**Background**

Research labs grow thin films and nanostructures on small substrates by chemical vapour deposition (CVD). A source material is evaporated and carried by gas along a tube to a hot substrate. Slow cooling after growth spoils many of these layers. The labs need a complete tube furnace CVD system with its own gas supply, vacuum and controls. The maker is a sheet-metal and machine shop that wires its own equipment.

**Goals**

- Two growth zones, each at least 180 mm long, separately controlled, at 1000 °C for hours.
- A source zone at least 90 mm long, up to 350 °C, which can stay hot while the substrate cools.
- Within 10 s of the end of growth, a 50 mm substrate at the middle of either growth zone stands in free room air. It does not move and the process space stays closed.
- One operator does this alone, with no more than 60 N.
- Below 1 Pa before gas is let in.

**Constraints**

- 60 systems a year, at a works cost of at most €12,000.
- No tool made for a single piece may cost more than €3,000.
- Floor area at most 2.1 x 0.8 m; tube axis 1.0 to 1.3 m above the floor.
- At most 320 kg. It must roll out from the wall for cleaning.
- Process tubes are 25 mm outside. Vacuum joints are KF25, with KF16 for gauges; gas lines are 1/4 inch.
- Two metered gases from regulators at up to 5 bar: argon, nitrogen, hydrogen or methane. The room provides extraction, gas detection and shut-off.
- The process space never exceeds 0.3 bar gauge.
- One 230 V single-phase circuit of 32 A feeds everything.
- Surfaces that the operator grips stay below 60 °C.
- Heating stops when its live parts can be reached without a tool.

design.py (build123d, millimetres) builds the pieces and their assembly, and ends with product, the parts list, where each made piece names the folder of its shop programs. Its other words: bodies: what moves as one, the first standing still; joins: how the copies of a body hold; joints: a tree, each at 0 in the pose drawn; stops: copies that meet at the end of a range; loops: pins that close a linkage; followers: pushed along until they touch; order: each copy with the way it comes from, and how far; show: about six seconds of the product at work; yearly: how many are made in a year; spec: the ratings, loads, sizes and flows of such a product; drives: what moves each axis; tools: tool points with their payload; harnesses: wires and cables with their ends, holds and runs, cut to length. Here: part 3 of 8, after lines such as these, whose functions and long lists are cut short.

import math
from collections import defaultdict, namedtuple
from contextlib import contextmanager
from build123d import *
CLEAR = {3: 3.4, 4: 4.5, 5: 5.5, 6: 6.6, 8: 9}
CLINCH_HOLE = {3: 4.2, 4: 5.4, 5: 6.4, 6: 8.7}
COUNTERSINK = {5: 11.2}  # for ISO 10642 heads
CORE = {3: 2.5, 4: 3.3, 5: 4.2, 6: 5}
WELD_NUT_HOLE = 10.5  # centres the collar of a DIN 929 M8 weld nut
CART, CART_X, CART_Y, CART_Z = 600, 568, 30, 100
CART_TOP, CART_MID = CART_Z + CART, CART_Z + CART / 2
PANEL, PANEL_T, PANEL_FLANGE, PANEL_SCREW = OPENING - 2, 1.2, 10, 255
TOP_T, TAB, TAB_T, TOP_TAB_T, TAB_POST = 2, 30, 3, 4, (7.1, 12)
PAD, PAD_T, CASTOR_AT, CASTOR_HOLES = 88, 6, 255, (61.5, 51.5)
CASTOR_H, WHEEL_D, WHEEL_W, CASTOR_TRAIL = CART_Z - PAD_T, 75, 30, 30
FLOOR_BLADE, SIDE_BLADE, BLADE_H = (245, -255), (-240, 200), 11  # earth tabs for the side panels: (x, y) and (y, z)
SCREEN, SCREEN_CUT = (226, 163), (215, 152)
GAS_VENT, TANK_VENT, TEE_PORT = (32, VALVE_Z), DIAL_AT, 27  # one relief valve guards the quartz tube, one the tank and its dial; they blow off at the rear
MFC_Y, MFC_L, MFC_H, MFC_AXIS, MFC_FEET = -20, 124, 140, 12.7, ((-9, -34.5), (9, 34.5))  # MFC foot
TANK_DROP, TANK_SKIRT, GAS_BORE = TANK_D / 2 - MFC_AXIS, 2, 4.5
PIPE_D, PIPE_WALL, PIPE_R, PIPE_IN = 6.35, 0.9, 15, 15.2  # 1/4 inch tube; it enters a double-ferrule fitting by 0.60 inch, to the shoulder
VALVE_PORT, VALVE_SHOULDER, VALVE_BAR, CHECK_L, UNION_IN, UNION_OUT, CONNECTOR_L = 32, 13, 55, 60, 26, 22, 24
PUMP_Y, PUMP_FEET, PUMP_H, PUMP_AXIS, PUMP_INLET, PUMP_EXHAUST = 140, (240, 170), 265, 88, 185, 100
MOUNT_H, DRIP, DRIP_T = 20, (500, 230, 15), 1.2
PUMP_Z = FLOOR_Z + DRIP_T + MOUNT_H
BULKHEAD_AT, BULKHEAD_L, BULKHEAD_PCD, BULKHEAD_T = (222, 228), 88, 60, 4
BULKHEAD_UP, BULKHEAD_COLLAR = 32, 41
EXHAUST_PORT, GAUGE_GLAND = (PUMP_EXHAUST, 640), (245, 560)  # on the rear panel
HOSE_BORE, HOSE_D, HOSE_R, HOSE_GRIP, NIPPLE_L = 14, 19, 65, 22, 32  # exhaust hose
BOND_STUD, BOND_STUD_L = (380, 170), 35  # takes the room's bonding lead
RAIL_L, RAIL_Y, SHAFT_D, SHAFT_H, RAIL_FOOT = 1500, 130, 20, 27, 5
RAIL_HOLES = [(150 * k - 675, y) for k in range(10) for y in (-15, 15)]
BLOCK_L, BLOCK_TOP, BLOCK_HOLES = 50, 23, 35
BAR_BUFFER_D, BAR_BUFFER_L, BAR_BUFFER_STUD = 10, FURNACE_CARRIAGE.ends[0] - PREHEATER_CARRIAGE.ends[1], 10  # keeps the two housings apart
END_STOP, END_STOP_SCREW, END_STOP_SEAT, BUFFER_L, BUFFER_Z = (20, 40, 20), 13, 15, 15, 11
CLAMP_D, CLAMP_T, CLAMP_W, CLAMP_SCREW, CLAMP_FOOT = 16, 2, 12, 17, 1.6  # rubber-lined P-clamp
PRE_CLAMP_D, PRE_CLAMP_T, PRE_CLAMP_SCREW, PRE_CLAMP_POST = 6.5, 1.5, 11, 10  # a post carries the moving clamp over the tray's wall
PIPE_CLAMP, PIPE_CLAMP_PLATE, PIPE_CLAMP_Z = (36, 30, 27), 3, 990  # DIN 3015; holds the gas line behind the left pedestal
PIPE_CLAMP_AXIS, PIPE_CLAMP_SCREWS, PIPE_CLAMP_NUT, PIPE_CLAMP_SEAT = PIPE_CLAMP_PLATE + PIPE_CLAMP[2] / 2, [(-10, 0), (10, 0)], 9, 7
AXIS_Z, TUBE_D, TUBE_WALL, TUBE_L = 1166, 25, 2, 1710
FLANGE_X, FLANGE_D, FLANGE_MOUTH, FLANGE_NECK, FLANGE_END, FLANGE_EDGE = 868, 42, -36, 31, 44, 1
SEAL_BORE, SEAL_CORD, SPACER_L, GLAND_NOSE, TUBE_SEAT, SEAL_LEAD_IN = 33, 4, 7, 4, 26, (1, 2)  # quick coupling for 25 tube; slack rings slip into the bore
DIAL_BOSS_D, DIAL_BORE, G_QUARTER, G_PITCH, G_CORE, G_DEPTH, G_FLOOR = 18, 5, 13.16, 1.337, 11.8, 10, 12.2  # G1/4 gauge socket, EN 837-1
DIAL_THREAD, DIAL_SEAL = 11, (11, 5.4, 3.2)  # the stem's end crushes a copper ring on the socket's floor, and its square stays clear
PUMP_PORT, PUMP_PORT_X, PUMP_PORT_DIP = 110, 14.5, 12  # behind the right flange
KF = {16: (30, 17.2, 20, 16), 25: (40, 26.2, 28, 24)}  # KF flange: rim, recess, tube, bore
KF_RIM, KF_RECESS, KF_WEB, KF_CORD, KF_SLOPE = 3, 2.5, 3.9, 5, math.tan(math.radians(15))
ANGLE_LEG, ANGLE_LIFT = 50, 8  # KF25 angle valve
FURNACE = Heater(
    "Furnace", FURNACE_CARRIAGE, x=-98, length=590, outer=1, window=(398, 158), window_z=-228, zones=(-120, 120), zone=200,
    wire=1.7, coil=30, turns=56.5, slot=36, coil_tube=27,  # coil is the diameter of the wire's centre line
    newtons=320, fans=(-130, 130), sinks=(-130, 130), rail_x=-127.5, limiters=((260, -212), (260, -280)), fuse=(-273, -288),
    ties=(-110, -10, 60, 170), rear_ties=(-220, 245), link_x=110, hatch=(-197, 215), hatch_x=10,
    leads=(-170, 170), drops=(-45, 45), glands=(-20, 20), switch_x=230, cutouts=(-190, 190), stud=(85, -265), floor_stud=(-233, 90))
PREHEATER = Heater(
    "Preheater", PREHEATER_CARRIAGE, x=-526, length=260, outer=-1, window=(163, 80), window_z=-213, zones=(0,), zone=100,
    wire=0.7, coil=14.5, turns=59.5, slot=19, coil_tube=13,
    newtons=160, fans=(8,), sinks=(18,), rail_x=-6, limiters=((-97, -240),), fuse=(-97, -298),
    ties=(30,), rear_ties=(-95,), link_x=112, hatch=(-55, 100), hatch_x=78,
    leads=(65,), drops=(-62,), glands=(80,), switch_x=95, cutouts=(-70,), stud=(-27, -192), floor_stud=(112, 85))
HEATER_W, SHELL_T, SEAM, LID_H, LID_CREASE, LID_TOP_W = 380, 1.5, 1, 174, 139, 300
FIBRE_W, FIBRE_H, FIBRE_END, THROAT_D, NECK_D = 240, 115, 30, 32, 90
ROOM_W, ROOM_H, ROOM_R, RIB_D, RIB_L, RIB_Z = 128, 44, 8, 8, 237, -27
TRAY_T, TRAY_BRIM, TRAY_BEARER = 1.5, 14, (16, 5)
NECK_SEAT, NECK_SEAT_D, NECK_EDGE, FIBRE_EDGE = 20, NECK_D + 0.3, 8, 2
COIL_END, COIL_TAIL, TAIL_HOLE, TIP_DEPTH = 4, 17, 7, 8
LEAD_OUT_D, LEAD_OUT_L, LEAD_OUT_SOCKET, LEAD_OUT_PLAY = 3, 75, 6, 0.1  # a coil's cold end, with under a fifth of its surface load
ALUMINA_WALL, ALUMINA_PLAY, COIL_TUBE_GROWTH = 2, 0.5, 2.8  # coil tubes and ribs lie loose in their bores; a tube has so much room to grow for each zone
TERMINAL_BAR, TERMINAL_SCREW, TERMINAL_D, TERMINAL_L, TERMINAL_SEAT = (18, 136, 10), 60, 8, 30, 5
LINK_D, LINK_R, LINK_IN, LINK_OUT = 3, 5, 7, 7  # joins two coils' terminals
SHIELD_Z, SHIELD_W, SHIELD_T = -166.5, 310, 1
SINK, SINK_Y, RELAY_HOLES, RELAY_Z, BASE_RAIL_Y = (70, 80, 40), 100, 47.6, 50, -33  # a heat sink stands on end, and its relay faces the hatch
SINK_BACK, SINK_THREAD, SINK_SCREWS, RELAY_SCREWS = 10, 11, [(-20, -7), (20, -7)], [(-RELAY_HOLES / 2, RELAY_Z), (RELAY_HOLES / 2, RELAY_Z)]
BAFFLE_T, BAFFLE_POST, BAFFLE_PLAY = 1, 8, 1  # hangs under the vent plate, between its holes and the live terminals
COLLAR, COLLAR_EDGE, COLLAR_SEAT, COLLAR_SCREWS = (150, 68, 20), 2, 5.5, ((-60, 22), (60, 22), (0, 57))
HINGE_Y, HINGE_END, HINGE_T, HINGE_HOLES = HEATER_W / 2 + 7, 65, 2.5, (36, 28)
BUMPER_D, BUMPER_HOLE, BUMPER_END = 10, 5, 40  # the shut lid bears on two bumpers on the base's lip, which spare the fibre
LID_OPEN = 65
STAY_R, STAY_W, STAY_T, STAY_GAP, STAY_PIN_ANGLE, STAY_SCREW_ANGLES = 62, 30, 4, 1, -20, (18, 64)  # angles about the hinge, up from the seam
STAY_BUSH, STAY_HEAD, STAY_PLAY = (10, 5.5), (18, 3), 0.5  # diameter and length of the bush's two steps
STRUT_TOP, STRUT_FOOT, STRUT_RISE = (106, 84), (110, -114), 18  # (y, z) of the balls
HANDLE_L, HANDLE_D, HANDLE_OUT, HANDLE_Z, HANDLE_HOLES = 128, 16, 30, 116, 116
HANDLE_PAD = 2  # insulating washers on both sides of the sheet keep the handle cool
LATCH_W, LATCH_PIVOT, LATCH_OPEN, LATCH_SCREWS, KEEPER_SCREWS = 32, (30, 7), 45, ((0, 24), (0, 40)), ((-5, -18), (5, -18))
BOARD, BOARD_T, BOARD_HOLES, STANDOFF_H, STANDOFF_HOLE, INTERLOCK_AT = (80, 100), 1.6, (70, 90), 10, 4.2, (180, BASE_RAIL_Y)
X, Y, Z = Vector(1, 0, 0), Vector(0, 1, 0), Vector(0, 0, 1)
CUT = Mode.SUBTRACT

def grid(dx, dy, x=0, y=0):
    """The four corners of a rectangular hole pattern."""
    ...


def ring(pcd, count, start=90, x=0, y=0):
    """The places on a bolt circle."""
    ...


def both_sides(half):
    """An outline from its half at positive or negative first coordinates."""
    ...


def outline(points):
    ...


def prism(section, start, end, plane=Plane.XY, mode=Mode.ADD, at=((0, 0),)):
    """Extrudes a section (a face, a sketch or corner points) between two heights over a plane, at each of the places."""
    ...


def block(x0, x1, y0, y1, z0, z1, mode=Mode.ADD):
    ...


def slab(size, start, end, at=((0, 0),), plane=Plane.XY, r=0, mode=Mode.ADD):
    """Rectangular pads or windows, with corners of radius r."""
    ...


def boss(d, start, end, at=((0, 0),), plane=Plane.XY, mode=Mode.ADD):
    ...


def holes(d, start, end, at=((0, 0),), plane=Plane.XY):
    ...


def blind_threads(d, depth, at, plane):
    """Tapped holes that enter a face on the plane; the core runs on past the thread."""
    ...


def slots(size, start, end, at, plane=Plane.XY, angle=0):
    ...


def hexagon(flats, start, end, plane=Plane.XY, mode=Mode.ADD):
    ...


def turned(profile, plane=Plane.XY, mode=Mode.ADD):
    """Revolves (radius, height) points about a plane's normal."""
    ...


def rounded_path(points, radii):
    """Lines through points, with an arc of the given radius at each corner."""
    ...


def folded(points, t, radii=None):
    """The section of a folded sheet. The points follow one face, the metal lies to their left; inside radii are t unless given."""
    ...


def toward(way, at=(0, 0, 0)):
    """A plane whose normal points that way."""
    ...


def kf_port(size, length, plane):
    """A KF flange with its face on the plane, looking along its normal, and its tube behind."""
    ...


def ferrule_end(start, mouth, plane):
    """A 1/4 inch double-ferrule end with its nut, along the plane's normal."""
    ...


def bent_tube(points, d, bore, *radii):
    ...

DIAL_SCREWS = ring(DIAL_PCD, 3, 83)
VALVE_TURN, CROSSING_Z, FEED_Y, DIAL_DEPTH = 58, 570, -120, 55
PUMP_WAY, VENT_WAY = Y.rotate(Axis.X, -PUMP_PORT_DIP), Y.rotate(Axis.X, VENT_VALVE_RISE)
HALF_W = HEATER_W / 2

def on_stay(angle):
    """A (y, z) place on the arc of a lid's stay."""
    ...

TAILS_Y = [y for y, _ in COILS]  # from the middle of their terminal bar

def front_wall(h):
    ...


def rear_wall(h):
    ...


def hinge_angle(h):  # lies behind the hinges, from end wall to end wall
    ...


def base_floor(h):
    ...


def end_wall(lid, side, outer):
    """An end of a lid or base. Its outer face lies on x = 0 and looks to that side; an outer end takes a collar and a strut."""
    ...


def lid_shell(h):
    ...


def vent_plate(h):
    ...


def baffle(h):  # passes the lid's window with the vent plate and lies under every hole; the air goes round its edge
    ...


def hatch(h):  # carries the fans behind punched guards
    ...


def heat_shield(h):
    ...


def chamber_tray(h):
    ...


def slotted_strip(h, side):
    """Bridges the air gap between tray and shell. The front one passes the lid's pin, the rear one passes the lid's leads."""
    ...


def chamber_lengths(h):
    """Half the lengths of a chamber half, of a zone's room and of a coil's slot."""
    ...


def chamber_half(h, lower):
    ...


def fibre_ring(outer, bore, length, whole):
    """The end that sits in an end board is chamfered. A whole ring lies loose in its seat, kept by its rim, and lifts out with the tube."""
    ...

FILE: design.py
NECK_L = NECK_SEAT + FIBRE_END + COLLAR[2]
BRIDGE_L = NECK_SEAT + FIBRE_END


def alumina_tube(d, length):
    with BuildPart() as tube:
        boss(d, -length / 2, length / 2, plane=Plane.YZ)
        holes(d - 2 * ALUMINA_WALL, -length / 2, length / 2, plane=Plane.YZ)
    return tube.part


def make_coil_rib():  # crosses the slots at a zone's middle, clear of the wire, and would catch a cracked coil tube; the tray shuts it in
    return alumina_tube(RIB_D, RIB_L)


def make_neck_half():
    return fibre_ring(NECK_D, THROAT_D, NECK_L, whole=False)


def make_neck_sleeve():
    return fibre_ring(NECK_D, THROAT_D, NECK_L, whole=True)


def make_bridge_sleeve():  # one in each of the ends that face each other; pushed together, they keep the tube hot between the heaters
    return fibre_ring(NECK_D, THROAT_D, BRIDGE_L, whole=True)


def coil_tails(h):
    return [(-side * (h.zone / 2 - COIL_END), side * h.coil / 2) for side in (1, -1)]


def heating_coil(h):
    """The turns are drawn as a plain ring. Six coils in series have 21 ohms in the furnace, at 1.5 W/cm2 and a pitch of two wires, and 65 in the preheater."""
    end = h.zone / 2 - COIL_END
    with BuildPart() as coil:
        boss(h.coil + h.wire + 0.02, -end - h.wire, end + h.wire, plane=Plane.YZ)
        holes(h.coil - h.wire - 0.02, -h.zone, h.zone, plane=Plane.YZ)
        boss(h.wire, -COIL_TAIL, 0, coil_tails(h))
    return coil.part


def coil_tube(h):  # runs through all zones; the coils hang loose on it, free to grow, and touch no fibre
    return alumina_tube(h.coil_tube, 2 * chamber_lengths(h)[0] - COIL_TUBE_GROWTH * len(h.zones))


def lead_out(h):  # takes the current through the fibre; the coil's tail is welded into its end
    with BuildPart() as rod:
        boss(LEAD_OUT_D, -LEAD_OUT_L, 0)
        holes(h.wire + LEAD_OUT_PLAY, -LEAD_OUT_SOCKET, 0)
    return rod.part


LINK_PATH = [(0, TAILS_Y[k], z) for k, z in ((0, LINK_IN), (0, -LINK_OUT), (1, -LINK_OUT), (1, LINK_IN))]


def make_coil_link():
    with BuildPart() as link:
        bent_tube(LINK_PATH, LINK_D, 0, LINK_R)
    return link.part


def make_terminal_bar():
    with BuildPart() as bar:
        slab(TERMINAL_BAR[:2], -TERMINAL_BAR[2], 0, r=3)
        holes(CLEAR[4], -TERMINAL_BAR[2], 0, [(0, -TERMINAL_SCREW), (0, TERMINAL_SCREW)])
        holes(LEAD_OUT_D + 1, -TERMINAL_BAR[2], 0, [(0, y) for y in TAILS_Y])
        holes(TERMINAL_D + 0.2, -TERMINAL_BAR[2], -TERMINAL_SEAT, [(0, y) for y in TAILS_Y])
    return bar.part


def make_collar_half():
    wide, high, thick = COLLAR
    with BuildPart() as collar:
        block(-wide / 2, wide / 2, SEAM, SEAM + high, 0, thick)
        fillet(collar.edges().filter_by(Axis.Z).group_by(Axis.Y)[-1], 12)
        chamfer(collar.edges().group_by(Axis.Z)[-1].filter_by_position(Axis.Y, 2 * SEAM, 2 * high), COLLAR_EDGE)
        holes(NECK_SEAT_D, 0, thick)
        holes(CLEAR[5], 0, thick, COLLAR_SCREWS)
        holes(10, thick - COLLAR_SEAT, thick, COLLAR_SCREWS)
    return collar.part


def swung(point, angle):
    """Where a (y, z) point of a lid stands when the lid is open by that angle."""
    return (Vector(*point) - Vector(HINGE_Y, 0)).rotate(Axis.Z, -angle) + Vector(HINGE_Y, 0)


def make_lid_stay():  # the end of its slot stops the lid, and spares the strut
    end = STAY_PIN_ANGLE - LID_OPEN + math.degrees(STAY_PLAY / 2 / STAY_R)
    with BuildPart() as stay:
        with BuildSketch():
            for first, wide, mode in ((STAY_SCREW_ANGLES[-1], STAY_W, Mode.ADD), (STAY_PIN_ANGLE + 3, STAY_BUSH[0] + STAY_PLAY, CUT)):
                SlotArc(Edge.make_three_point_arc(*map(on_stay, (first, (first + end) / 2, end))), wide, mode=mode)
        extrude(amount=STAY_T, dir=Z)
        holes(CLEAR[5], 0, STAY_T, map(on_stay, STAY_SCREW_ANGLES))
    return stay.part


def make_stay_bush():
    length = STAY_BUSH[1] + STAY_HEAD[1]
    with BuildPart() as pin:
        boss(STAY_BUSH[0], 0, STAY_BUSH[1])
        boss(STAY_HEAD[0], STAY_BUSH[1], length)
        with Locations(Z * length):
            CounterSinkHole(CLEAR[5] / 2, COUNTERSINK[5] / 2, counter_sink_angle=90)
    return pin.part


def make_heat_sink():  # stands in the fan's draught with its fins upright and its back on y = 0
    wide, high, deep = SINK
    with BuildPart() as sink:
        block(-wide / 2, wide / 2, -deep, 0, 0, high)
        slots((2 * (deep - SINK_BACK), 10.4), 0, high, [(13.4 * k, -deep) for k in range(-2, 3)], angle=90)
        blind_threads(4, SINK_THREAD, [(x, -y) for x, y in SINK_SCREWS], toward(-Z))
        holes(4, 0, deep / 2, RELAY_SCREWS, Plane.XZ)
    return sink.part


def make_furnace_front_wall():
    return front_wall(FURNACE)


def make_furnace_rear_wall():
    return rear_wall(FURNACE)


def make_furnace_hinge_angle():
    return hinge_angle(FURNACE)


def make_furnace_floor():
    return base_floor(FURNACE)


def make_furnace_outer_wall():
    return end_wall(lid=False, side=FURNACE.outer, outer=True)


def make_furnace_inner_wall():
    return end_wall(lid=False, side=-FURNACE.outer, outer=False)


def make_furnace_lid_outer_end():
    return end_wall(lid=True, side=FURNACE.outer, outer=True)


def make_furnace_lid_shell():
    return lid_shell(FURNACE)


def make_furnace_vent_plate():
    return vent_plate(FURNACE)


def make_furnace_baffle():
    return baffle(FURNACE)


def make_furnace_hatch():
    return hatch(FURNACE)


def make_furnace_heat_shield():
    return heat_shield(FURNACE)


def make_furnace_tray():
    return chamber_tray(FURNACE)


def make_furnace_front_strip():
    return slotted_strip(FURNACE, -1)


def make_furnace_rear_strip():
    return slotted_strip(FURNACE, 1)


def make_furnace_lower_chamber():
    return chamber_half(FURNACE, lower=True)


def make_furnace_upper_chamber():
    return chamber_half(FURNACE, lower=False)


def make_furnace_coil():
    return heating_coil(FURNACE)


def make_furnace_coil_tube():
    return coil_tube(FURNACE)


def make_furnace_lead_out():
    return lead_out(FURNACE)


def make_preheater_front_wall():
    return front_wall(PREHEATER)


def make_preheater_rear_wall():
    return rear_wall(PREHEATER)


def make_preheater_hinge_angle():
    return hinge_angle(PREHEATER)


def make_preheater_floor():
    return base_floor(PREHEATER)


def make_preheater_outer_wall():
    return end_wall(lid=False, side=PREHEATER.outer, outer=True)


def make_preheater_inner_wall():
    return end_wall(lid=False, side=-PREHEATER.outer, outer=False)


def make_preheater_lid_outer_end():
    return end_wall(lid=True, side=PREHEATER.outer, outer=True)


def make_preheater_lid_shell():
    return lid_shell(PREHEATER)


def make_preheater_vent_plate():
    return vent_plate(PREHEATER)


def make_preheater_baffle():
    return baffle(PREHEATER)


def make_preheater_hatch():
    return hatch(PREHEATER)


def make_preheater_heat_shield():
    return heat_shield(PREHEATER)


def make_preheater_tray():
    return chamber_tray(PREHEATER)


def make_preheater_front_strip():
    return slotted_strip(PREHEATER, -1)


def make_preheater_rear_strip():
    return slotted_strip(PREHEATER, 1)


def make_preheater_lower_chamber():
    return chamber_half(PREHEATER, lower=True)


def make_preheater_upper_chamber():
    return chamber_half(PREHEATER, lower=False)


def make_preheater_coil():
    return heating_coil(PREHEATER)


def make_preheater_coil_tube():
    return coil_tube(PREHEATER)


def make_preheater_lead_out():
    return lead_out(PREHEATER)


def make_lid_inner_end():
    return end_wall(lid=True, side=1, outer=False)


# Standard fasteners

def socket_screw(d, length):  # ISO 4762
    head, key = {4: (7, 3), 5: (8.5, 4), 6: (10, 5)}[d]
    with BuildPart() as screw:
        turned([(0, -length), (d / 2, -length), (d / 2, 0), (head / 2, 0), (head / 2, 0.9 * d), (head / 2 - 0.1 * d, d), (0, d)])
        hexagon(key, 0.45 * d, d, mode=CUT)
    return screw.part


def pan_screw(d, length, point=0):  # ISO 7045; with a point, a tapping screw
    head, high = {2.9: (5.5, 2.4), 3: (5.6, 2.4), 3.5: (6.6, 2.9), 4: (8, 3.1), 5: (9.5, 3.7)}[d]
    with BuildPart() as screw:
        turned([(0, -length), (0.1 * d if point else 0.38 * d, -length), (d / 2, -length + (point or 0.12 * d)), (d / 2, 0), (head / 2, 0), (head / 2, high), (0, high)])
        fillet(screw.edges().filter_by(GeomType.CIRCLE).sort_by(Axis.Z)[-1], 0.55 * high)
        for size in ((d, 0.2 * d), (0.2 * d, d)):
            slab(size, 0.4 * high, high, mode=CUT)
    return screw.part


def countersunk_screw(d, length):  # ISO 10642
    with BuildPart() as screw:
        turned([(0, -length), (d / 2, -length), (d / 2, -0.62 * d), (1.12 * d, 0), (0, 0)])
        hexagon(0.6 * d, -0.4 * d, 0, mode=CUT)
    return screw.part


FLATS = {4: 7, 6: 10, 8: 13, 12: 18}


def hex_bolt(d, length, head):  # ISO 4017
    with BuildPart() as bolt:
        hexagon(FLATS[d], 0, head)
        boss(d, -length, 0)
    return bolt.part


def hex_nut(d, start, end, flats=None):
    with BuildPart() as nut:
        hexagon(flats or FLATS[d], start, end)
        holes(d, start, end)
    return nut.part


def bush(bore, *steps):
    """A round part of (diameter, from, to) steps."""
    with BuildPart() as part:
        for step in steps:
            boss(*step)
        if bore:
            holes(bore, min(s[1] for s in steps), max(s[2] for s in steps))
    return part.part


def make_weld_nut_m8():  # DIN 929
    with BuildPart() as nut:
        hexagon(14, 0, 6.5)
        boss(WELD_NUT_HOLE - 0.1, -0.9, 0)
        holes(8, -0.9, 6.5)
    return nut.part


def clinch_nut(d):
    outer, high = {3: (6.3, 1.5), 4: (7.9, 2), 5: (8.7, 2), 6: (11, 4)}[d]
    return bush(d, (outer, 0, high), (CLINCH_HOLE[d], -0.9, 0))


def make_washer_m8():
    return bush(8.4, (16, 0, 1.6))


def make_washer_m5():
    return bush(5.3, (10, 0, 1))


def make_washer_m6():
    return bush(6.4, (12, 0, 1.6))


def make_insulating_washer():
    return bush(5.3, (10, 0, HANDLE_PAD))


def make_standoff():
    return bush(3, (STANDOFF_HOLE, 0, STANDOFF_H))

def make_baffle_post():
    return bush(3, (STANDOFF_HOLE, 0, BAFFLE_POST))


def make_tray_spacer():  # holds the heat shield down and carries the lower chamber
    high = -FIBRE_H - TRAY_T - TRAY_BEARER[1] - SHIELD_Z
    with BuildPart() as spacer:
        hexagon(10, 0, high)
        boss(5, -10, 0)
        holes(CORE[5], high - 12, high)
    return spacer.part


def make_panel_standoff():
    return bush(4, (TAB_POST[0], 0, TAB_POST[1]))


STUD_FLANGE, RING_T = 2, 0.8  # an earth wire's ring lies between the stud's bare flange and the nut


def make_weld_stud():
    return bush(0, (5.5, 0, 0.8), (4, 0, 10))


def make_earth_stud():
    return bush(0, (11, 0, STUD_FLANGE), (4, 0, 10))


def make_bonding_stud():
    return bush(0, (11, 0, STUD_FLANGE), (4, 0, BOND_STUD_L))


def make_earth_tab():  # its foot is spot-welded down
    with BuildPart() as tab:
        prism(folded([(-0.4, BLADE_H), (-0.4, 0), (8, 0)], 0.8), -3.15, 3.15, Plane.YZ)
    return tab.part


def flange_nut(d, flange, high):
    with BuildPart() as nut:
        boss(flange, 0, 1)
        hexagon(FLATS[d], 0, high)
        holes(d, 0, high)
    return nut.part


def make_tube_o_ring():  # as it lies on the tube before the gland is tightened
    with BuildPart() as seal:
        Torus((TUBE_D + SEAL_CORD) / 2, SEAL_CORD / 2)
    return seal.part


# Castors and feet

AXLE = (CASTOR_TRAIL, WHEEL_D / 2 - CASTOR_H)
FORK_W, FORK_T, FORK_TOP, BRAKE_TOP = 41, 2.5, -11, -15.5


def make_castor_plate():
    with BuildPart() as plate:
        slab((77, 67), -FORK_T, 0, r=6)
        holes(CLEAR[6], -FORK_T, 0, grid(*CASTOR_HOLES))
        turned([(0, -FORK_T), (22, -FORK_T), (26, -6), (26, FORK_TOP), (5, FORK_TOP), (5, FORK_TOP - FORK_T - 0.1), (9, FORK_TOP - FORK_T - 0.1), (8, -16), (0, -16)])  # race and king pin
    return plate.part


def castor_fork():
    with BuildSketch(Plane.XZ) as legs:
        Polygon((-26, FORK_TOP), (-24, -26), (AXLE[0] - 12, AXLE[1] - 12), (AXLE[0] + 13, AXLE[1] - 12), (26, -20), (24, FORK_TOP), align=None)
        fillet(legs.vertices().filter_by(lambda v: v.Y < FORK_TOP - 1), 10)
    extrude(legs.sketch, FORK_W / 2, both=True)
    turned([(0, FORK_TOP), (27, FORK_TOP), (27, -20), (FORK_W / 2 - 1, -34), (0, -34)])  # crown
    block(-20, 60, -FORK_W / 2 + FORK_T, FORK_W / 2 - FORK_T, -CASTOR_H, FORK_TOP - FORK_T, CUT)
    holes(10.1, FORK_TOP - FORK_T, FORK_TOP)
    boss(8, -FORK_W / 2, FORK_W / 2, [AXLE], Plane.XZ)
    for way in (Y, -Y):
        hexagon(13, FORK_W / 2, FORK_W / 2 + 5, toward(way, (AXLE[0], 0, AXLE[1])))


def make_castor_fork():
    with BuildPart() as fork:
        castor_fork()
    return fork.part


def make_castor_brake_fork():
    half = FORK_W / 2
    with BuildPart() as fork:
        castor_fork()
        prism(folded(both_sides([(half, -29), (half, BRAKE_TOP)]), FORK_T), 24, 70, Plane.YZ)
        prism(folded([(60, BRAKE_TOP - FORK_T), (72, -12), (98, -12), (108, -7)], FORK_T), -half + 3, half - 3, Plane.XZ)  # pedal
        for start in (half, -half - 1.5):
            boss(6, start, start + 1.5, [(40, -24), (62, -24)], Plane.XZ)  # rivets
    return fork.part


def make_castor_hub():
    with BuildPart() as hub:
        turned([(r, z) for z, r in both_sides([(17.8, 4.05), (17.8, 9), (15, 21), (11, 23), (14, 25), (14, 29), (5, 29), (5, 31)])])
    return hub.part


def make_castor_tyre():
    with BuildPart() as tyre:
        boss(WHEEL_D, -WHEEL_W / 2, WHEEL_W / 2)
        fillet(tyre.edges().filter_by(GeomType.CIRCLE), 7)
        holes(58, -WHEEL_W, WHEEL_W)
        holes(62, -5, 5)  # keys on the hub's rib
    return tyre.part


def make_levelling_foot_base():
    with BuildPart() as base:
        turned([(0, 0), (24, 0), (25, 1), (24.5, 13), (16, 22), (15, 24), (6, 24), (6, 10), (0, 10)])
    return base.part


def make_levelling_foot_stem():
    with BuildPart() as stem:
        boss(12, 10, 80)
        hexagon(14, 24, 29)
    return stem.part


# Rails and stops

def make_rail_support():
    with BuildPart() as support:
        prism(both_sides([(22.5, 0), (22.5, RAIL_FOOT), (9.5, RAIL_FOOT), (4, 13), (4, SHAFT_H - 8)]), -RAIL_L / 2, RAIL_L / 2, Plane.YZ)
        holes(SHAFT_D, -RAIL_L / 2, RAIL_L / 2, [(0, SHAFT_H)], Plane.YZ)
        holes(CLEAR[5], 0, RAIL_FOOT, RAIL_HOLES)
    return support.part


def make_rail_shaft():
    with BuildPart() as shaft:
        boss(SHAFT_D, -RAIL_L / 2, RAIL_L / 2, [(0, SHAFT_H)], Plane.YZ)
        chamfer(shaft.edges().filter_by(GeomType.CIRCLE), 1)
    return shaft.part


def make_ball_block():
    with BuildPart() as housing:
        prism(both_sides([(5, -8), (11, -16), (24, -16), (24, BLOCK_TOP)]), -BLOCK_L / 2, BLOCK_L / 2, Plane.YZ)
        holes(SHAFT_D + 0.06, -BLOCK_L, BLOCK_L, plane=Plane.YZ)
        holes(6, BLOCK_TOP - 13, BLOCK_TOP, grid(BLOCK_HOLES, BLOCK_HOLES))
    return housing.part


def make_end_buffer():
    return bush(0, (20, 0, BUFFER_L), (6, -15, 0))


def make_carriage_buffer():
    return bush(0, (BAR_BUFFER_D, 0, BAR_BUFFER_L), (4, -BAR_BUFFER_STUD, 0))


KNOB_D, KNOB_STUD = 28, 18


def make_stop_knob():  # the stud's tip lies on z = 0
    stud = make_stop_knob_stud()
    with BuildPart() as knob:
        boss(KNOB_D, KNOB_STUD + 6, KNOB_STUD + 18)
        fillet(knob.edges().sort_by(Axis.Z)[-1], 2)
        holes(7, KNOB_STUD, KNOB_STUD + 18, ring(KNOB_D + 4, 7, 180))
        boss(14, KNOB_STUD, KNOB_STUD + 6)
        add(stud, mode=CUT)
    return knob.part


def make_stop_knob_stud():  # moulded in
    with BuildPart() as stud:
        boss(6, 0, KNOB_STUD)
        boss(8, KNOB_STUD, KNOB_STUD + 18)
        hexagon(10, KNOB_STUD + 8, KNOB_STUD + 14)
    return stud.part


def p_clip(d, t, wide, screw, foot):
    """The cable runs along y, and the foot lies toward +x."""
    with BuildPart() as clip:
        boss(d + 2 * t, -wide / 2, wide / 2, [(0, d / 2 + t)], Plane.XZ)
        slab((screw + 5, wide), 0, foot, [((screw + 5) / 2, 0)])
        fillet(clip.edges().filter_by(Axis.Z).group_by(Axis.X)[-1], 4)
        holes(d, -wide / 2, wide / 2, [(0, d / 2 + t)], Plane.XZ)
        holes(CLEAR[4], 0, foot, [(screw, 0)])
    return clip.part


CLAMP_POST_STUD, CLAMP_POST_THREAD = 6, (PRE_CLAMP_POST - 7, PRE_CLAMP_POST)


def make_clamp_post():
    with BuildPart() as post:
        hexagon(7, 0, PRE_CLAMP_POST)
        boss(4, -CLAMP_POST_STUD, 0)
        holes(4, *CLAMP_POST_THREAD)
    return post.part


def make_preheater_cord_clamp():
    return p_clip(PRE_CLAMP_D, PRE_CLAMP_T, CLAMP_W, PRE_CLAMP_SCREW, CLAMP_FOOT)


def make_cord_clamp():
    return p_clip(CLAMP_D, CLAMP_T, CLAMP_W, CLAMP_SCREW, CLAMP_FOOT)


# Vacuum parts

def centring_ring(size):  # KF ring
    return bush(size - 1, (size + 1, -4, 4), ({16: 18, 25: 28}[size], -KF_WEB / 2, KF_WEB / 2))


def centring_seal(bore):
    with BuildPart() as seal:
        Torus((bore + KF_CORD) / 2, KF_CORD / 2)
    return seal.part


def kf_clamp_half(size):
    """The half at +y; turned over about x it is the other one. The hinge lies at -x, the fork for the bolt at +x."""
    rim, bore = KF[size][0] / 2, KF[size][2] / 2 + 1.5
    out, half = rim + 7.5, lambda r: KF_WEB / 2 + KF_RIM + KF_SLOPE * (rim - r)
    with BuildPart() as clamp:
        boss(2 * out, -8, 8)
        chamfer(clamp.edges().filter_by(GeomType.CIRCLE), 1.5)
        prism([(-out - 3, 0), (out + 11, 0), (out + 11, 9), (out + 1, 9), (0, out - 2), (-out - 3, 6)], -6, 6)
        split(bisect_by=Plane.ZX.offset(0.5))
        holes(12.2, -8, 0, [(-out - 3, 0)])
        boss(12, 0, 6, [(-out - 3, 0)])
        boss(5, 6, 7, [(-out - 3, 0)])  # rivet
        turned([(0, -8), (bore, -8), (bore, -half(bore)), (rim + 2, -half(rim + 2)), (rim + 2, half(rim + 2)), (bore, half(bore)), (bore, 8), (0, 8)], mode=CUT)
        slots((15.2, 5.2), -9, 9, [(out + 11, 0)], Plane.XZ)
    return clamp.part


def kf_clamp_bolt(size):
    x = KF[size][0] / 2 + 13.5
    with BuildPart() as bolt:
        for d, start, end in ((5, -9, 21), (9, -12, -9), (10, 9, 16)):
            boss(d, start, end, [(x, 0)], Plane.XZ)
        prism([(-11, 4), (-17, 11), (-22, 10), (-16, 2), (-16, -2), (-22, -10), (-17, -11), (-11, -4)], x - 1.25, x + 1.25, Plane.YZ)  # wings
    return bolt.part


def make_kf25_ring():
    return centring_ring(25)


def make_kf25_seal():
    return centring_seal(28)


def make_kf25_clamp_half():
    return kf_clamp_half(25)


def make_kf25_clamp_bolt():
    return kf_clamp_bolt(25)


def make_kf16_ring():
    return centring_ring(16)


def make_kf16_seal():
    return centring_seal(18)


def make_kf16_clamp_half():
    return kf_clamp_half(16)


def make_kf16_clamp_bolt():
    return kf_clamp_bolt(16)


def make_kf25_blank():
    with BuildPart() as blank:
        kf_port(25, 5.1, Plane.XY)
        boss(KF[25][2], -5.1, -KF_RECESS)
    return blank.part


def bellows_hose(ends, ways, straights, radii):
    """A KF25 hose between two faces, which it leaves by the given ways; the origin is on the first."""
    faces = [Vector(), ends[1] - ends[0]]
    points = [faces[0] + ways[0] * 20, faces[0] + ways[0] * straights[0], faces[1] + ways[1] * straights[1], faces[1] + ways[1] * 20]
    path = Wire(rounded_path(points, radii))
    folds = int(path.length / 10)
    with BuildPart() as hose:
        bent_tube(points, 26, 24.8, *radii)
        for face, way in zip(faces, ways):
            kf_port(25, 21, toward(-way, face))
        with Locations(*[Plane(path @ (k / folds), z_dir=path % (k / folds)) for k in range(1, folds)]):
            add(bush(25.4, (33, -2.5, 2.5)))
    return hose.part


BULKHEAD_TOP = Vector(CART_X + BULKHEAD_AT[0], CART_Y + BULKHEAD_AT[1], CART_TOP + BULKHEAD_UP)
PUMP_AT = Vector(CART_X, CART_Y + PUMP_Y, PUMP_Z)
ANGLE_VALVE_AT = BULKHEAD_TOP + Z * (KF_WEB + ANGLE_LEG)
UPPER_HOSE = (Vector(FLANGE_X + PUMP_PORT_X, 0, AXIS_Z) + PUMP_WAY * (PUMP_PORT + KF_WEB), ANGLE_VALVE_AT + X * (ANGLE_LEG + KF_WEB))
LOWER_HOSE = (BULKHEAD_TOP - Z * (BULKHEAD_L + KF_WEB), PUMP_AT + Vector(PUMP_INLET, 0, PUMP_H + KF_WEB))


def make_upper_vacuum_hose():
    return bellows_hose(UPPER_HOSE, (PUMP_WAY, X), (138, 86), (100, 53))


def make_lower_vacuum_hose():
    return bellows_hose(LOWER_HOSE, (-Z, Z), (60, 60), (80, 80))


def make_angle_valve_body():  # ports toward -z and +x
    with BuildPart() as body:
        turned([(0, -20), (23, -20), (23, 45), (13, 45), (13, 55), (0, 55)])
        kf_port(25, ANGLE_LEG - 19, toward(-Z, Z * -ANGLE_LEG))
        kf_port(25, ANGLE_LEG - 12, toward(X, X * ANGLE_LEG))
        turned([(0, -20), (12, -20), (12, -16), (18, -16), (18, 38), (5, 38), (5, 55), (0, 55)], mode=CUT)
        holes(KF[25][3], 0, 30, plane=Plane.YZ)
    return body.part


def make_angle_valve_spindle():  # disc, bellows, screw and hand wheel, drawn shut
    with BuildPart() as spindle:
        turned([(0, -16), (16, -16), (16, -11), (9, -11), (9, 38 - ANGLE_LIFT), (5, 38 - ANGLE_LIFT), (5, 60), (22, 60), (22, 76), (20, 78), (0, 78)])
        holes(10, 60, 78, ring(49, 8))
    return spindle.part


GAUGE_HEAD_H = 103


def make_gauge_head():  # KF16 flange
    with BuildPart() as head:
        kf_port(16, 10, toward(-Z))
        turned([(0, 50), (8, 50), (8, 9), (14, 9), (16, 11), (16, 55), (0, 55)])
    return head.part


def make_gauge_head_plug():
    with BuildPart() as plug:
        boss(39, 55, 96)
        fillet(plug.edges().sort_by(Axis.Z)[-1], 12)
        boss(12, 95, GAUGE_HEAD_H)
    return plug.part


PUMP_SHAFT = Plane.YZ.shift_origin((0, 0, PUMP_AXIS))


def make_vacuum_pump():  # oil box at +x, motor at -x
    top = PUMP_H - 30
    with BuildPart() as pump:
        slab((144, top - 14), 0, 240, [(0, top / 2 + 7)], Plane.YZ, r=10)
        slab((PUMP_FEET[0] + 30, PUMP_FEET[1] + 26), 0, 8, r=6)
        slab((PUMP_FEET[0], 100), 8, 30)
        holes(CLEAR[8], 0, 8, grid(*PUMP_FEET))
        turned([(0, 0), (68, 0), (68, -234), (62, -240), (0, -240)], PUMP_SHAFT)
        turned([(0, -150), (7.05, -150), (7.05, -205), (64, -205), (64, -234), (0, -234)], PUMP_SHAFT, CUT)  # fan cowl
        holes(10, -240, -234, ring(60, 10) + ring(95, 16), PUMP_SHAFT)
        block(-150, -45, -44, 44, PUMP_AXIS + 45, PUMP_AXIS + 105)  # terminal box
        holes(32, 234, 240, [(0, 105)], Plane.YZ)  # sight glass
        boss(24, top, top + 10, [(40, 0)])  # oil filler
        for x in (PUMP_INLET, PUMP_EXHAUST):
            kf_port(25, 30, toward(Z, (x, 0, PUMP_H)))
    return pump.part


def make_vacuum_pump_rotor():  # the shaft's end with the motor's fan
    with BuildPart() as rotor:
        turned([(0, -150.1), (7, -150.1), (7, -205.1), (14, -205.1), (14, -209), (58, -209), (58, -211), (14, -211), (14, -233.9), (0, -233.9)], PUMP_SHAFT)
        for size in ((112, 2), (2, 112)):
            slab(size, -230, -211, plane=PUMP_SHAFT)
    return rotor.part


def make_pump_mount():
    return bush(0, (30, 0, MOUNT_H), (8, -20, MOUNT_H + 20))


FILTER_H = 150


def make_mist_filter():
    with BuildPart() as can:
        kf_port(25, 25, toward(-Z))
        turned([(12, 24), (33, 24), (35, 26), (35, 120), (30, 125), (7, 125), (7, FILTER_H), (5, FILTER_H), (5, 121), (32, 118), (32, 28), (12, 28)])
    return can.part


def make_exhaust_nipple():
    with BuildPart() as nipple:
        hexagon(26, 0, 6)
        boss(20, -10, 0)
        boss(HOSE_BORE, -NIPPLE_L, 30)
        holes(10, -NIPPLE_L, 30)
    return nipple.part


HOSE_START = Vector(PUMP_EXHAUST, PUMP_Y, PUMP_Z + PUMP_H + KF_WEB + FILTER_H - HOSE_GRIP)
HOSE_END = Vector(PUMP_EXHAUST, CART / 2 - NIPPLE_L + HOSE_GRIP, EXHAUST_PORT[1])


def make_exhaust_hose():  # lies in the vacuum cart's coordinates
    with BuildPart() as hose:
        bent_tube([HOSE_START, (HOSE_START.X, HOSE_START.Y, HOSE_END.Z), HOSE_END], HOSE_D, HOSE_BORE, HOSE_R)
    return hose.part


def make_hose_clip():
    worm = [(HOSE_D / 2 + 4, 0)]
    with BuildPart() as clip:
        boss(HOSE_D + 1.4, -4.5, 4.5)
        slab((8, 11), -7, 7, worm, Plane.XZ, r=3)
        hexagon(7, 7, 13, Plane.XZ.shift_origin((worm[0][0], 0, 0)))
        holes(HOSE_D, -6, 6)
    return clip.part


def make_exhaust_nipple_nut():
    return hex_nut(20, -PANEL_T - 5, -PANEL_T, 26)


# Gas parts

BONNET_TOP = 32


def needle_valve(straight):
    """The stem's axis is z. The outlet looks to +x; the inlet looks to -x, or to -z in the angle pattern."""
    inlet = -X if straight else -Z
    with BuildPart() as body:
        slab((24, 18), -11, VALVE_SHOULDER, r=3)
        boss(14, VALVE_SHOULDER, BONNET_TOP)
        if straight:
            hexagon(17, 19, BONNET_TOP)  # packing nut
        for way in (X, inlet):
            ferrule_end(10, VALVE_PORT, toward(way))
        holes(6, -3, BONNET_TOP)
        holes(3.5, 0, VALVE_PORT, plane=Plane.YZ)
        holes(3, -9 if straight else -VALVE_PORT, 0)
        if straight:
            holes(3.5, -VALVE_PORT, -7, plane=Plane.YZ)
            holes(2.8, -8.5, 0, [(-9, 0)])
            holes(2.6, -9, 0, [(0, -7)], Plane.YZ)
    return body.part


def make_panel_valve_body():
    return needle_valve(False)


def make_purge_valve_body():
    return needle_valve(True)


def make_valve_stem():  # drawn shut
    with BuildPart() as stem:
        turned([(0, -5), (0.5, -5), (2, -2), (2, 5), (3, 5), (3, VALVE_BAR + 2), (0, VALVE_BAR + 2)])
        block(2, 3, -3, 3, VALVE_BAR - 6, VALVE_BAR + 2, CUT)  # flat for the bar
    return stem.part


def make_valve_bar():
    with BuildPart() as bar:
        boss(10, -24, 24, [(0, VALVE_BAR)], Plane.YZ)
        chamfer(bar.edges().filter_by(GeomType.CIRCLE), 0.8)
        add(make_valve_stem(), mode=CUT)
    return bar.part


def make_panel_valve_nut():
    face = VALVE_SHOULDER + PANEL_T
    with BuildPart() as nut:
        turned([(0, face), (14, face), (14, face + 2), (11, face + 5), (0, face + 5)])
        hexagon(18, face + 5, BONNET_TOP)
        holes(14, face, BONNET_TOP)
    return nut.part


def make_bulkhead_union():  # the panel's outer face is z = 0
    with BuildPart() as union:
        hexagon(16, -PANEL_T - 6, -PANEL_T)
        ferrule_end(PANEL_T, UNION_IN, toward(-Z))
        boss(11, -PANEL_T, UNION_OUT - 2)
        holes(PIPE_D, UNION_OUT - PIPE_IN, UNION_OUT)
        holes(4.5, -UNION_IN, UNION_OUT)
    return union.part


def make_union_lock_nut():
    return hex_nut(11, 0, 5, 16)


def make_union_cap_nut():
    with BuildPart() as nut:
        hexagon(14.3, UNION_OUT - 12, UNION_OUT)
        holes(11, 0, UNION_OUT - 2)
        holes(PIPE_D + 0.2, 0, UNION_OUT)
    return nut.part


def make_weld_connector():
    with BuildPart() as connector:
        boss(12, 0, 9)
        ferrule_end(9, CONNECTOR_L, Plane.XY)
        holes(4.5, 0, CONNECTOR_L)
    return connector.part


MFC_ENDS = [toward(way, (0, 0, MFC_AXIS)) for way in (Y, -Y)]


def make_flow_controller_block():  # gas runs along +y
    with BuildPart() as body:
        slab((38, 80), 0, 29.4)
        for end in MFC_ENDS:
            ferrule_end(40, MFC_L / 2, end)
        holes(4.5, -MFC_L / 2, MFC_L / 2, plane=MFC_ENDS[0])
        holes(4, 0, 8, MFC_FEET)
    return body.part


def make_flow_controller_case():
    with BuildPart() as case:
        slab((37, 78), 29.4, MFC_H - 6, r=3)
        slab((12.5, 39), MFC_H - 6, MFC_H)  # D-sub socket
    return case.part


def poppet_valve(shut):
    """Its tube stub goes into the fitting before it."""
    with BuildPart() as valve:
        boss(PIPE_D, -PIPE_IN, 8)
        hexagon(16, 8, 42)
        ferrule_end(42, CHECK_L, Plane.XY)
        holes(GAS_BORE, -PIPE_IN, CHECK_L)
        if shut:
            boss(PIPE_D, 16, 24)
    return valve.part


def make_check_valve():  # drawn open
    return poppet_valve(False)


def make_relief_valve():  # drawn shut
    return poppet_valve(True)


def make_tank_relief_valve():  # opens within the dial's range
    return poppet_valve(True)


def make_union_tee():
    with BuildPart() as tee:
        slab((13, 16), -6.5, 6.5, r=2)
        for way in (Y, -Y, -X):
            ferrule_end(6, TEE_PORT, toward(way))
            holes(GAS_BORE, 0, TEE_PORT, plane=toward(way))
    return tee.part


def make_pipe_clamp_plate():
    with BuildPart() as plate:
        slab(PIPE_CLAMP[:2], 0, PIPE_CLAMP_PLATE, r=2)
        boss(10.5, 0, PIPE_CLAMP_NUT, PIPE_CLAMP_SCREWS)
        holes(6, 0, PIPE_CLAMP_NUT, PIPE_CLAMP_SCREWS)
    return plate.part


def make_pipe_clamp_half():  # the pipe runs along y; a gap is left between the halves
    high = PIPE_CLAMP[2] / 2
    with BuildPart() as half:
        slab(PIPE_CLAMP[:2], 0.3, high, r=2)
        holes(PIPE_D, -PIPE_CLAMP[1], PIPE_CLAMP[1], plane=Plane.XZ)
        holes(CLEAR[6], 0, high, PIPE_CLAMP_SCREWS)
        holes(11, PIPE_CLAMP_SEAT, high, PIPE_CLAMP_SCREWS)
    return half.part


# A dial's face lies on z = 0 and is read from +z
STEM_DIAL_H, STEM_DIAL_BACK, PANEL_DIAL_FACE = 40, 10, 3


def dial_case():
    turned([(0, -24), (29, -24), (31, -22), (31, -2), (32.5, -2), (32.5, 5), (30.5, 7), (26.5, 7), (26.5, 6), (28, 6), (28, 3), (26, 3), (26, 0), (28, 0), (28, -1),
            (1, -1), (1, -3), (3, -3), (3, -5), (0, -5)])


def make_flange_dial_case():
    with BuildPart() as case:
        dial_case()
        boss(9, 30, 34, plane=toward(Y, Z * -STEM_DIAL_BACK))  # filler plug
    return case.part


def make_flange_dial_stem():
    down = toward(-Y, (0, 0, -STEM_DIAL_BACK))
    with BuildPart() as stem:
        slab((14, 14), 28, STEM_DIAL_H, plane=down)
        boss(G_QUARTER, STEM_DIAL_H, STEM_DIAL_H + DIAL_THREAD, plane=down)
        holes(62, -24, 0)
        holes(3, 34, STEM_DIAL_H + DIAL_THREAD, plane=down)
    return stem.part


def make_dial_seal():
    outer, bore, thick = DIAL_SEAL
    return bush(bore, (outer, 0, thick))


def make_panel_dial_case():
    with BuildPart() as case:
        dial_case()
        turned([(30, -PANEL_DIAL_FACE), (42, -PANEL_DIAL_FACE), (42, -1), (41, 0), (30, 0)])
        holes(CLEAR[3], -PANEL_DIAL_FACE, 0, DIAL_SCREWS)
        ferrule_end(24, DIAL_DEPTH + PANEL_DIAL_FACE, toward(-Z))
        holes(3, -DIAL_DEPTH, -20)
    return case.part


def make_dial_face():
    with BuildPart() as face:
        boss(56, -1, 0)
        holes(2, -1, 0)
        with PolarLocations(23, 11, -45, 297):
            Box(5, 0.7, 0.6, mode=CUT)
    return face.part


def make_dial_pointer():
    with BuildPart() as pointer:
        turned([(0, -5), (3, -5), (3, -3), (1, -3), (1, 0), (2.5, 0), (2.5, 2), (0, 2)])  # pinion and arbor
        prism(Rot(0, 0, 30) * outline(both_sides([(1.6, -11), (0.3, 23)])), 1, 1.5)
    return pointer.part


def make_dial_gasket():  # drawn free; the glass squeezes it by a sixth
    return bush(52.5, (55.5, 3, 4.2))


def make_dial_glass():
    return bush(0, (56, 4, 6))


# Lid hardware

def hinge_leaf(side, knuckles):
    """The pin's axis is x; the leaf lies on the rear wall, above or below it."""
    wall = HALF_W - HINGE_Y
    slab((60, 33), -wall - HINGE_T, -wall, [(0, side * 23.5)], Plane.XZ, r=3)
    for start, end in knuckles:
        boss(12, start, end, plane=Plane.YZ)
        block(start, end, wall, wall + HINGE_T, 0, side * 12)
    holes(CLEAR[5], 0, -wall, [(x * HINGE_HOLES[0] / 2, side * HINGE_HOLES[1]) for x in (-1, 1)], Plane.XZ)


def make_hinge_base_leaf():
    with BuildPart() as leaf:
        hinge_leaf(-1, [(-30, -15), (15, 30)])
        boss(6, -30, 30, plane=Plane.YZ)
    return leaf.part


def make_hinge_lid_leaf():
    with BuildPart() as leaf:
        hinge_leaf(1, [(-14.9, 14.9)])
        holes(6.1, -30, 30, plane=Plane.YZ)
    return leaf.part


STRUT_SHUT, STRUT_OPEN = ((swung(STRUT_TOP, angle) - Vector(*STRUT_FOOT)).length for angle in (0, LID_OPEN))
STRUT_BODY = 146


def ball_socket(x, shank):
    boss(13, -2.4, 5.6, [(x, 0)])
    boss(8, *sorted((x + shank * 5, x + shank * 17)), plane=Plane.YZ)
    with Locations((x, 0, 0)):
        Sphere(4.05, mode=CUT)


def make_strut_tube():  # the lid's ball is the origin, the rod runs along +x
    with BuildPart() as tube:
        turned([(0, 16), (6, 16), (7.5, 18), (7.5, STRUT_BODY), (3.05, STRUT_BODY), (3.05, STRUT_BODY - 14), (6, STRUT_BODY - 14), (6, 20), (0, 20)], Plane.YZ)
        ball_socket(0, 1)
    return tube.part


def make_strut_rod():  # drawn with the lid shut; the piston meets the guide when it is open
    piston = STRUT_BODY - 14 - (STRUT_OPEN - STRUT_SHUT)
    with BuildPart() as rod:
        turned([(0, piston - 8), (5.95, piston - 8), (5.95, piston), (3, piston), (3, STRUT_SHUT - 16), (0, STRUT_SHUT - 16)], Plane.YZ)
        ball_socket(STRUT_SHUT, -1)
    return rod.part


def make_ball_stud():  # the ball's middle is the origin
    with BuildPart() as stud:
        Sphere(4)
        boss(4.3, -STRUT_RISE, -2)
        hexagon(10, -STRUT_RISE, -8)
        boss(6, -STRUT_RISE - 8, -STRUT_RISE)
    return stud.part


def make_lid_bumper():  # its head fills the seam
    stem, barb = BUMPER_HOLE / 2, BUMPER_HOLE / 2 + 0.6
    with BuildPart() as bumper:
        turned([(0, -SHELL_T - 4), (stem - 1, -SHELL_T - 4), (barb, -SHELL_T), (stem, -SHELL_T), (stem, 0), (BUMPER_D / 2, 0), (BUMPER_D / 2, 2 * SEAM), (0, 2 * SEAM)])
        fillet(bumper.edges().filter_by(GeomType.CIRCLE).sort_by(Axis.Z)[-1], 0.5)
    return bumper.part


def make_lid_handle():
    with BuildPart() as handle:
        boss(HANDLE_D, -HANDLE_L / 2, HANDLE_L / 2, [(0, HANDLE_OUT)], Plane.YZ)
        chamfer(handle.edges().filter_by(GeomType.CIRCLE), 0.8)
        slab((10, 13), 0, HANDLE_OUT, [(x * HANDLE_HOLES / 2, 0) for x in (-1, 1)], r=2)
        holes(5, 0, 12, [(x * HANDLE_HOLES / 2, 0) for x in (-1, 1)])
    return handle.part


# The latch's origin is on the seam, on the front face
LATCH_PLATE, LATCH_CUP, LATCH_WELL, KEEPER_H, KEEPER_END = 1.2, (20, 32), (16, 28), 8, -22


def make_latch_base():
    with BuildPart() as base:
        slab(LATCH_CUP, 0, 10, [(0, 32)], r=8)
        boss(3, -LATCH_W / 2, LATCH_W / 2, [LATCH_PIVOT], Plane.YZ)
        slab(LATCH_WELL, 0, 10, [(0, 32)], r=6, mode=CUT)
        slab((LATCH_W, 46), 0, LATCH_PLATE, [(0, 26)], r=3)
        holes(CLEAR[3], 0, LATCH_PLATE, LATCH_SCREWS)
    return base.part


def make_latch_cap():  # hides the screws
    with BuildPart() as cap:
        slab(LATCH_CUP, 10, 14, [(0, 32)], r=8)
        fillet(cap.edges().group_by(Axis.Z)[-1], 3)
        slab(LATCH_WELL, 6, 10, [(0, 32)], r=6)
    return cap.part


def make_latch_hasp():
    (y, z), turn = LATCH_PIVOT, math.radians(LATCH_OPEN)
    heel = y + (z - LATCH_PLATE + math.cos(turn)) / math.sin(turn)  # meets the plate when the hasp is open
    with BuildPart() as hasp:
        prism([(y + 2, z - 3), (heel, z + 1), (heel - 1, z + 4), (4, 14), (-2, 14), (KEEPER_END - 3, 10), (KEEPER_END - 3, 3), (KEEPER_END, 3),
               (KEEPER_END, KEEPER_H), (-8, KEEPER_H), (0, z - 3)], -LATCH_W / 2, LATCH_W / 2, Plane.YZ)
        prism(both_sides([(12, KEEPER_END - 3), (LATCH_W / 2, -6), (LATCH_W / 2, 50)]), 0, 20, mode=Mode.INTERSECT)
        slab((20.4, 60), 0, 20, [(0, 43)], r=8, mode=CUT)
        holes(3.1, -LATCH_W, LATCH_W, [LATCH_PIVOT], Plane.YZ)
    return hasp.part


def make_latch_keeper():
    with BuildPart() as keeper:
        slab((20, 13), 0, KEEPER_H, [(0, KEEPER_END + 6.5)], r=3)
        holes(3, 0, 6, KEEPER_SCREWS)
    return keeper.part


# Electrical units. Those on a panel have its outer face on z = 0.

def panel_instrument(w, h, depth, window, window_y):
    slab((w, h), 0, 7, r=1.5)
    slab((w - 3.6 - (w > 48), h - 3.6 - (h > 48)), -depth, 0)
    slab(window, 6, 7, [(0, window_y)], mode=CUT)


def instrument_clamp(w, h, sheet):
    with BuildPart() as clamp:
        slab((w + 4, h + 4), -sheet - 10, -sheet)
        slab((w - 3.6 - (w > 48), h - 3.6 - (h > 48)), -sheet - 10, 0, mode=CUT)
    return clamp.part


def display(window, y, face=7):
    with BuildPart() as pane:
        slab(window, face - 1, face - 0.2, [(0, y)])
    return pane.part


READOUT_DEPTH, SCREEN_DEPTH, LAMP_DEPTH, LAMP_PINS = 120, 32, 36, {"1": (-4, 0), "2": (4, 0)}
CONTROLLER_DEPTH, LIMITER_DEPTH, BUTTON_DEPTH = 80, 60, 52
ZONE_WINDOW, PRE_WINDOW, READOUT_WINDOW, SCREEN_WINDOW = ((42, 50), 18), ((42, 28), 7), ((54, 17), 24), ((155, 87), 0)


def make_zone_controller():
    with BuildPart() as case:
        panel_instrument(48, 96, CONTROLLER_DEPTH, *ZONE_WINDOW)
        slab((12, 8), 7, 9, grid(19, 14, 0, -26), r=3.5)  # keys
    return case.part


def make_zone_controller_display():
    return display(*ZONE_WINDOW)


def make_zone_controller_clamp():
    return instrument_clamp(48, 96, SHELL_T)


def small_instrument(depth):
    with BuildPart() as case:
        panel_instrument(48, 48, depth, *PRE_WINDOW)
        boss(7, 7, 8, [(x, -15) for x in (-15, -5, 5, 15)])
    return case.part


def make_preheat_controller():
    return small_instrument(CONTROLLER_DEPTH)


def make_temperature_limiter():
    return small_instrument(LIMITER_DEPTH)


def make_preheat_controller_display():
    return display(*PRE_WINDOW)


def make_preheat_controller_clamp():
    return instrument_clamp(48, 48, SHELL_T)


def make_vacuum_readout():
    with BuildPart() as case:
        panel_instrument(96, 96, READOUT_DEPTH, (90, 18), -34)
        slab((17, 12), 6, 9, [(x, -34) for x in (-32, -11, 11, 32)], r=2)
        slab(READOUT_WINDOW[0], 6, 7, [(10, READOUT_WINDOW[1])], mode=CUT)
        slab((10, 16), 6.4, 7, [(-27, 24), (-27, 2)], r=2, mode=CUT)  # set-point lamps
    return case.part


def make_vacuum_readout_display():
    return display(*READOUT_WINDOW)


def make_vacuum_readout_clamp():
    return instrument_clamp(96, 96, PANEL_T)


def make_touch_screen():
    with BuildPart() as case:
        slab(SCREEN, 0, 7, r=2)
        prism(both_sides([(SCREEN[0] / 2, 0), (SCREEN[0] / 2, 3), (SCREEN[0] / 2 - 9, 7)]), -SCREEN[1], SCREEN[1], Plane.XZ, Mode.INTERSECT)
        prism(both_sides([(SCREEN[1] / 2, 0), (SCREEN[1] / 2, 3), (SCREEN[1] / 2 - 8, 7)]), -SCREEN[0], SCREEN[0], Plane.YZ, Mode.INTERSECT)
        slab((SCREEN_CUT[0] - 0.6, SCREEN_CUT[1] - 0.6), -SCREEN_DEPTH, 0)
        slab(SCREEN_WINDOW[0], 6, 7, mode=CUT)
    return case.part


def make_touch_screen_display():
    return display(*SCREEN_WINDOW)


def make_touch_screen_clamp():
    return instrument_clamp(SCREEN_CUT[0] + 4, SCREEN_CUT[1] + 4, PANEL_T)


def make_lamp_body():
    with BuildPart() as body:
        turned([(0, -LAMP_DEPTH), (8, -LAMP_DEPTH), (8, 0), (10, 0), (10, 5), (7.5, 5), (7.5, 1), (0, 1)])
    return body.part


def make_lamp_lens():
    with BuildPart() as lens:
        boss(15, 1, 9)
        fillet(lens.edges().sort_by(Axis.Z)[-1], 2.5)
    return lens.part


def make_lamp_nut():
    return bush(16, (21, -4, 0))

LIT_TRAVEL, LIT_TABS = 2, dict(zip("1234", grid(8, 8)))  # the lamp's tabs, then the contact's


def make_lit_button_body():
    with BuildPart() as body:
        turned([(0, -LAMP_DEPTH), (8, -LAMP_DEPTH), (8, 0), (10, 0), (10, 5), (7.6, 5), (7.6, 1), (3.05, 1), (3.05, -6), (5, -6), (5, -9 - LIT_TRAVEL), (0, -9 - LIT_TRAVEL)])
    return body.part


def make_lit_button_cap():
    with BuildPart() as cap:
        turned([(0, -9), (4.9, -9), (4.9, -6), (3, -6), (3, 1 + LIT_TRAVEL), (7.5, 1 + LIT_TRAVEL), (7.5, 9), (0, 9)])
        fillet(cap.edges().filter_by(GeomType.CIRCLE).sort_by(Axis.Z)[-1], 2.5)
    return cap.part
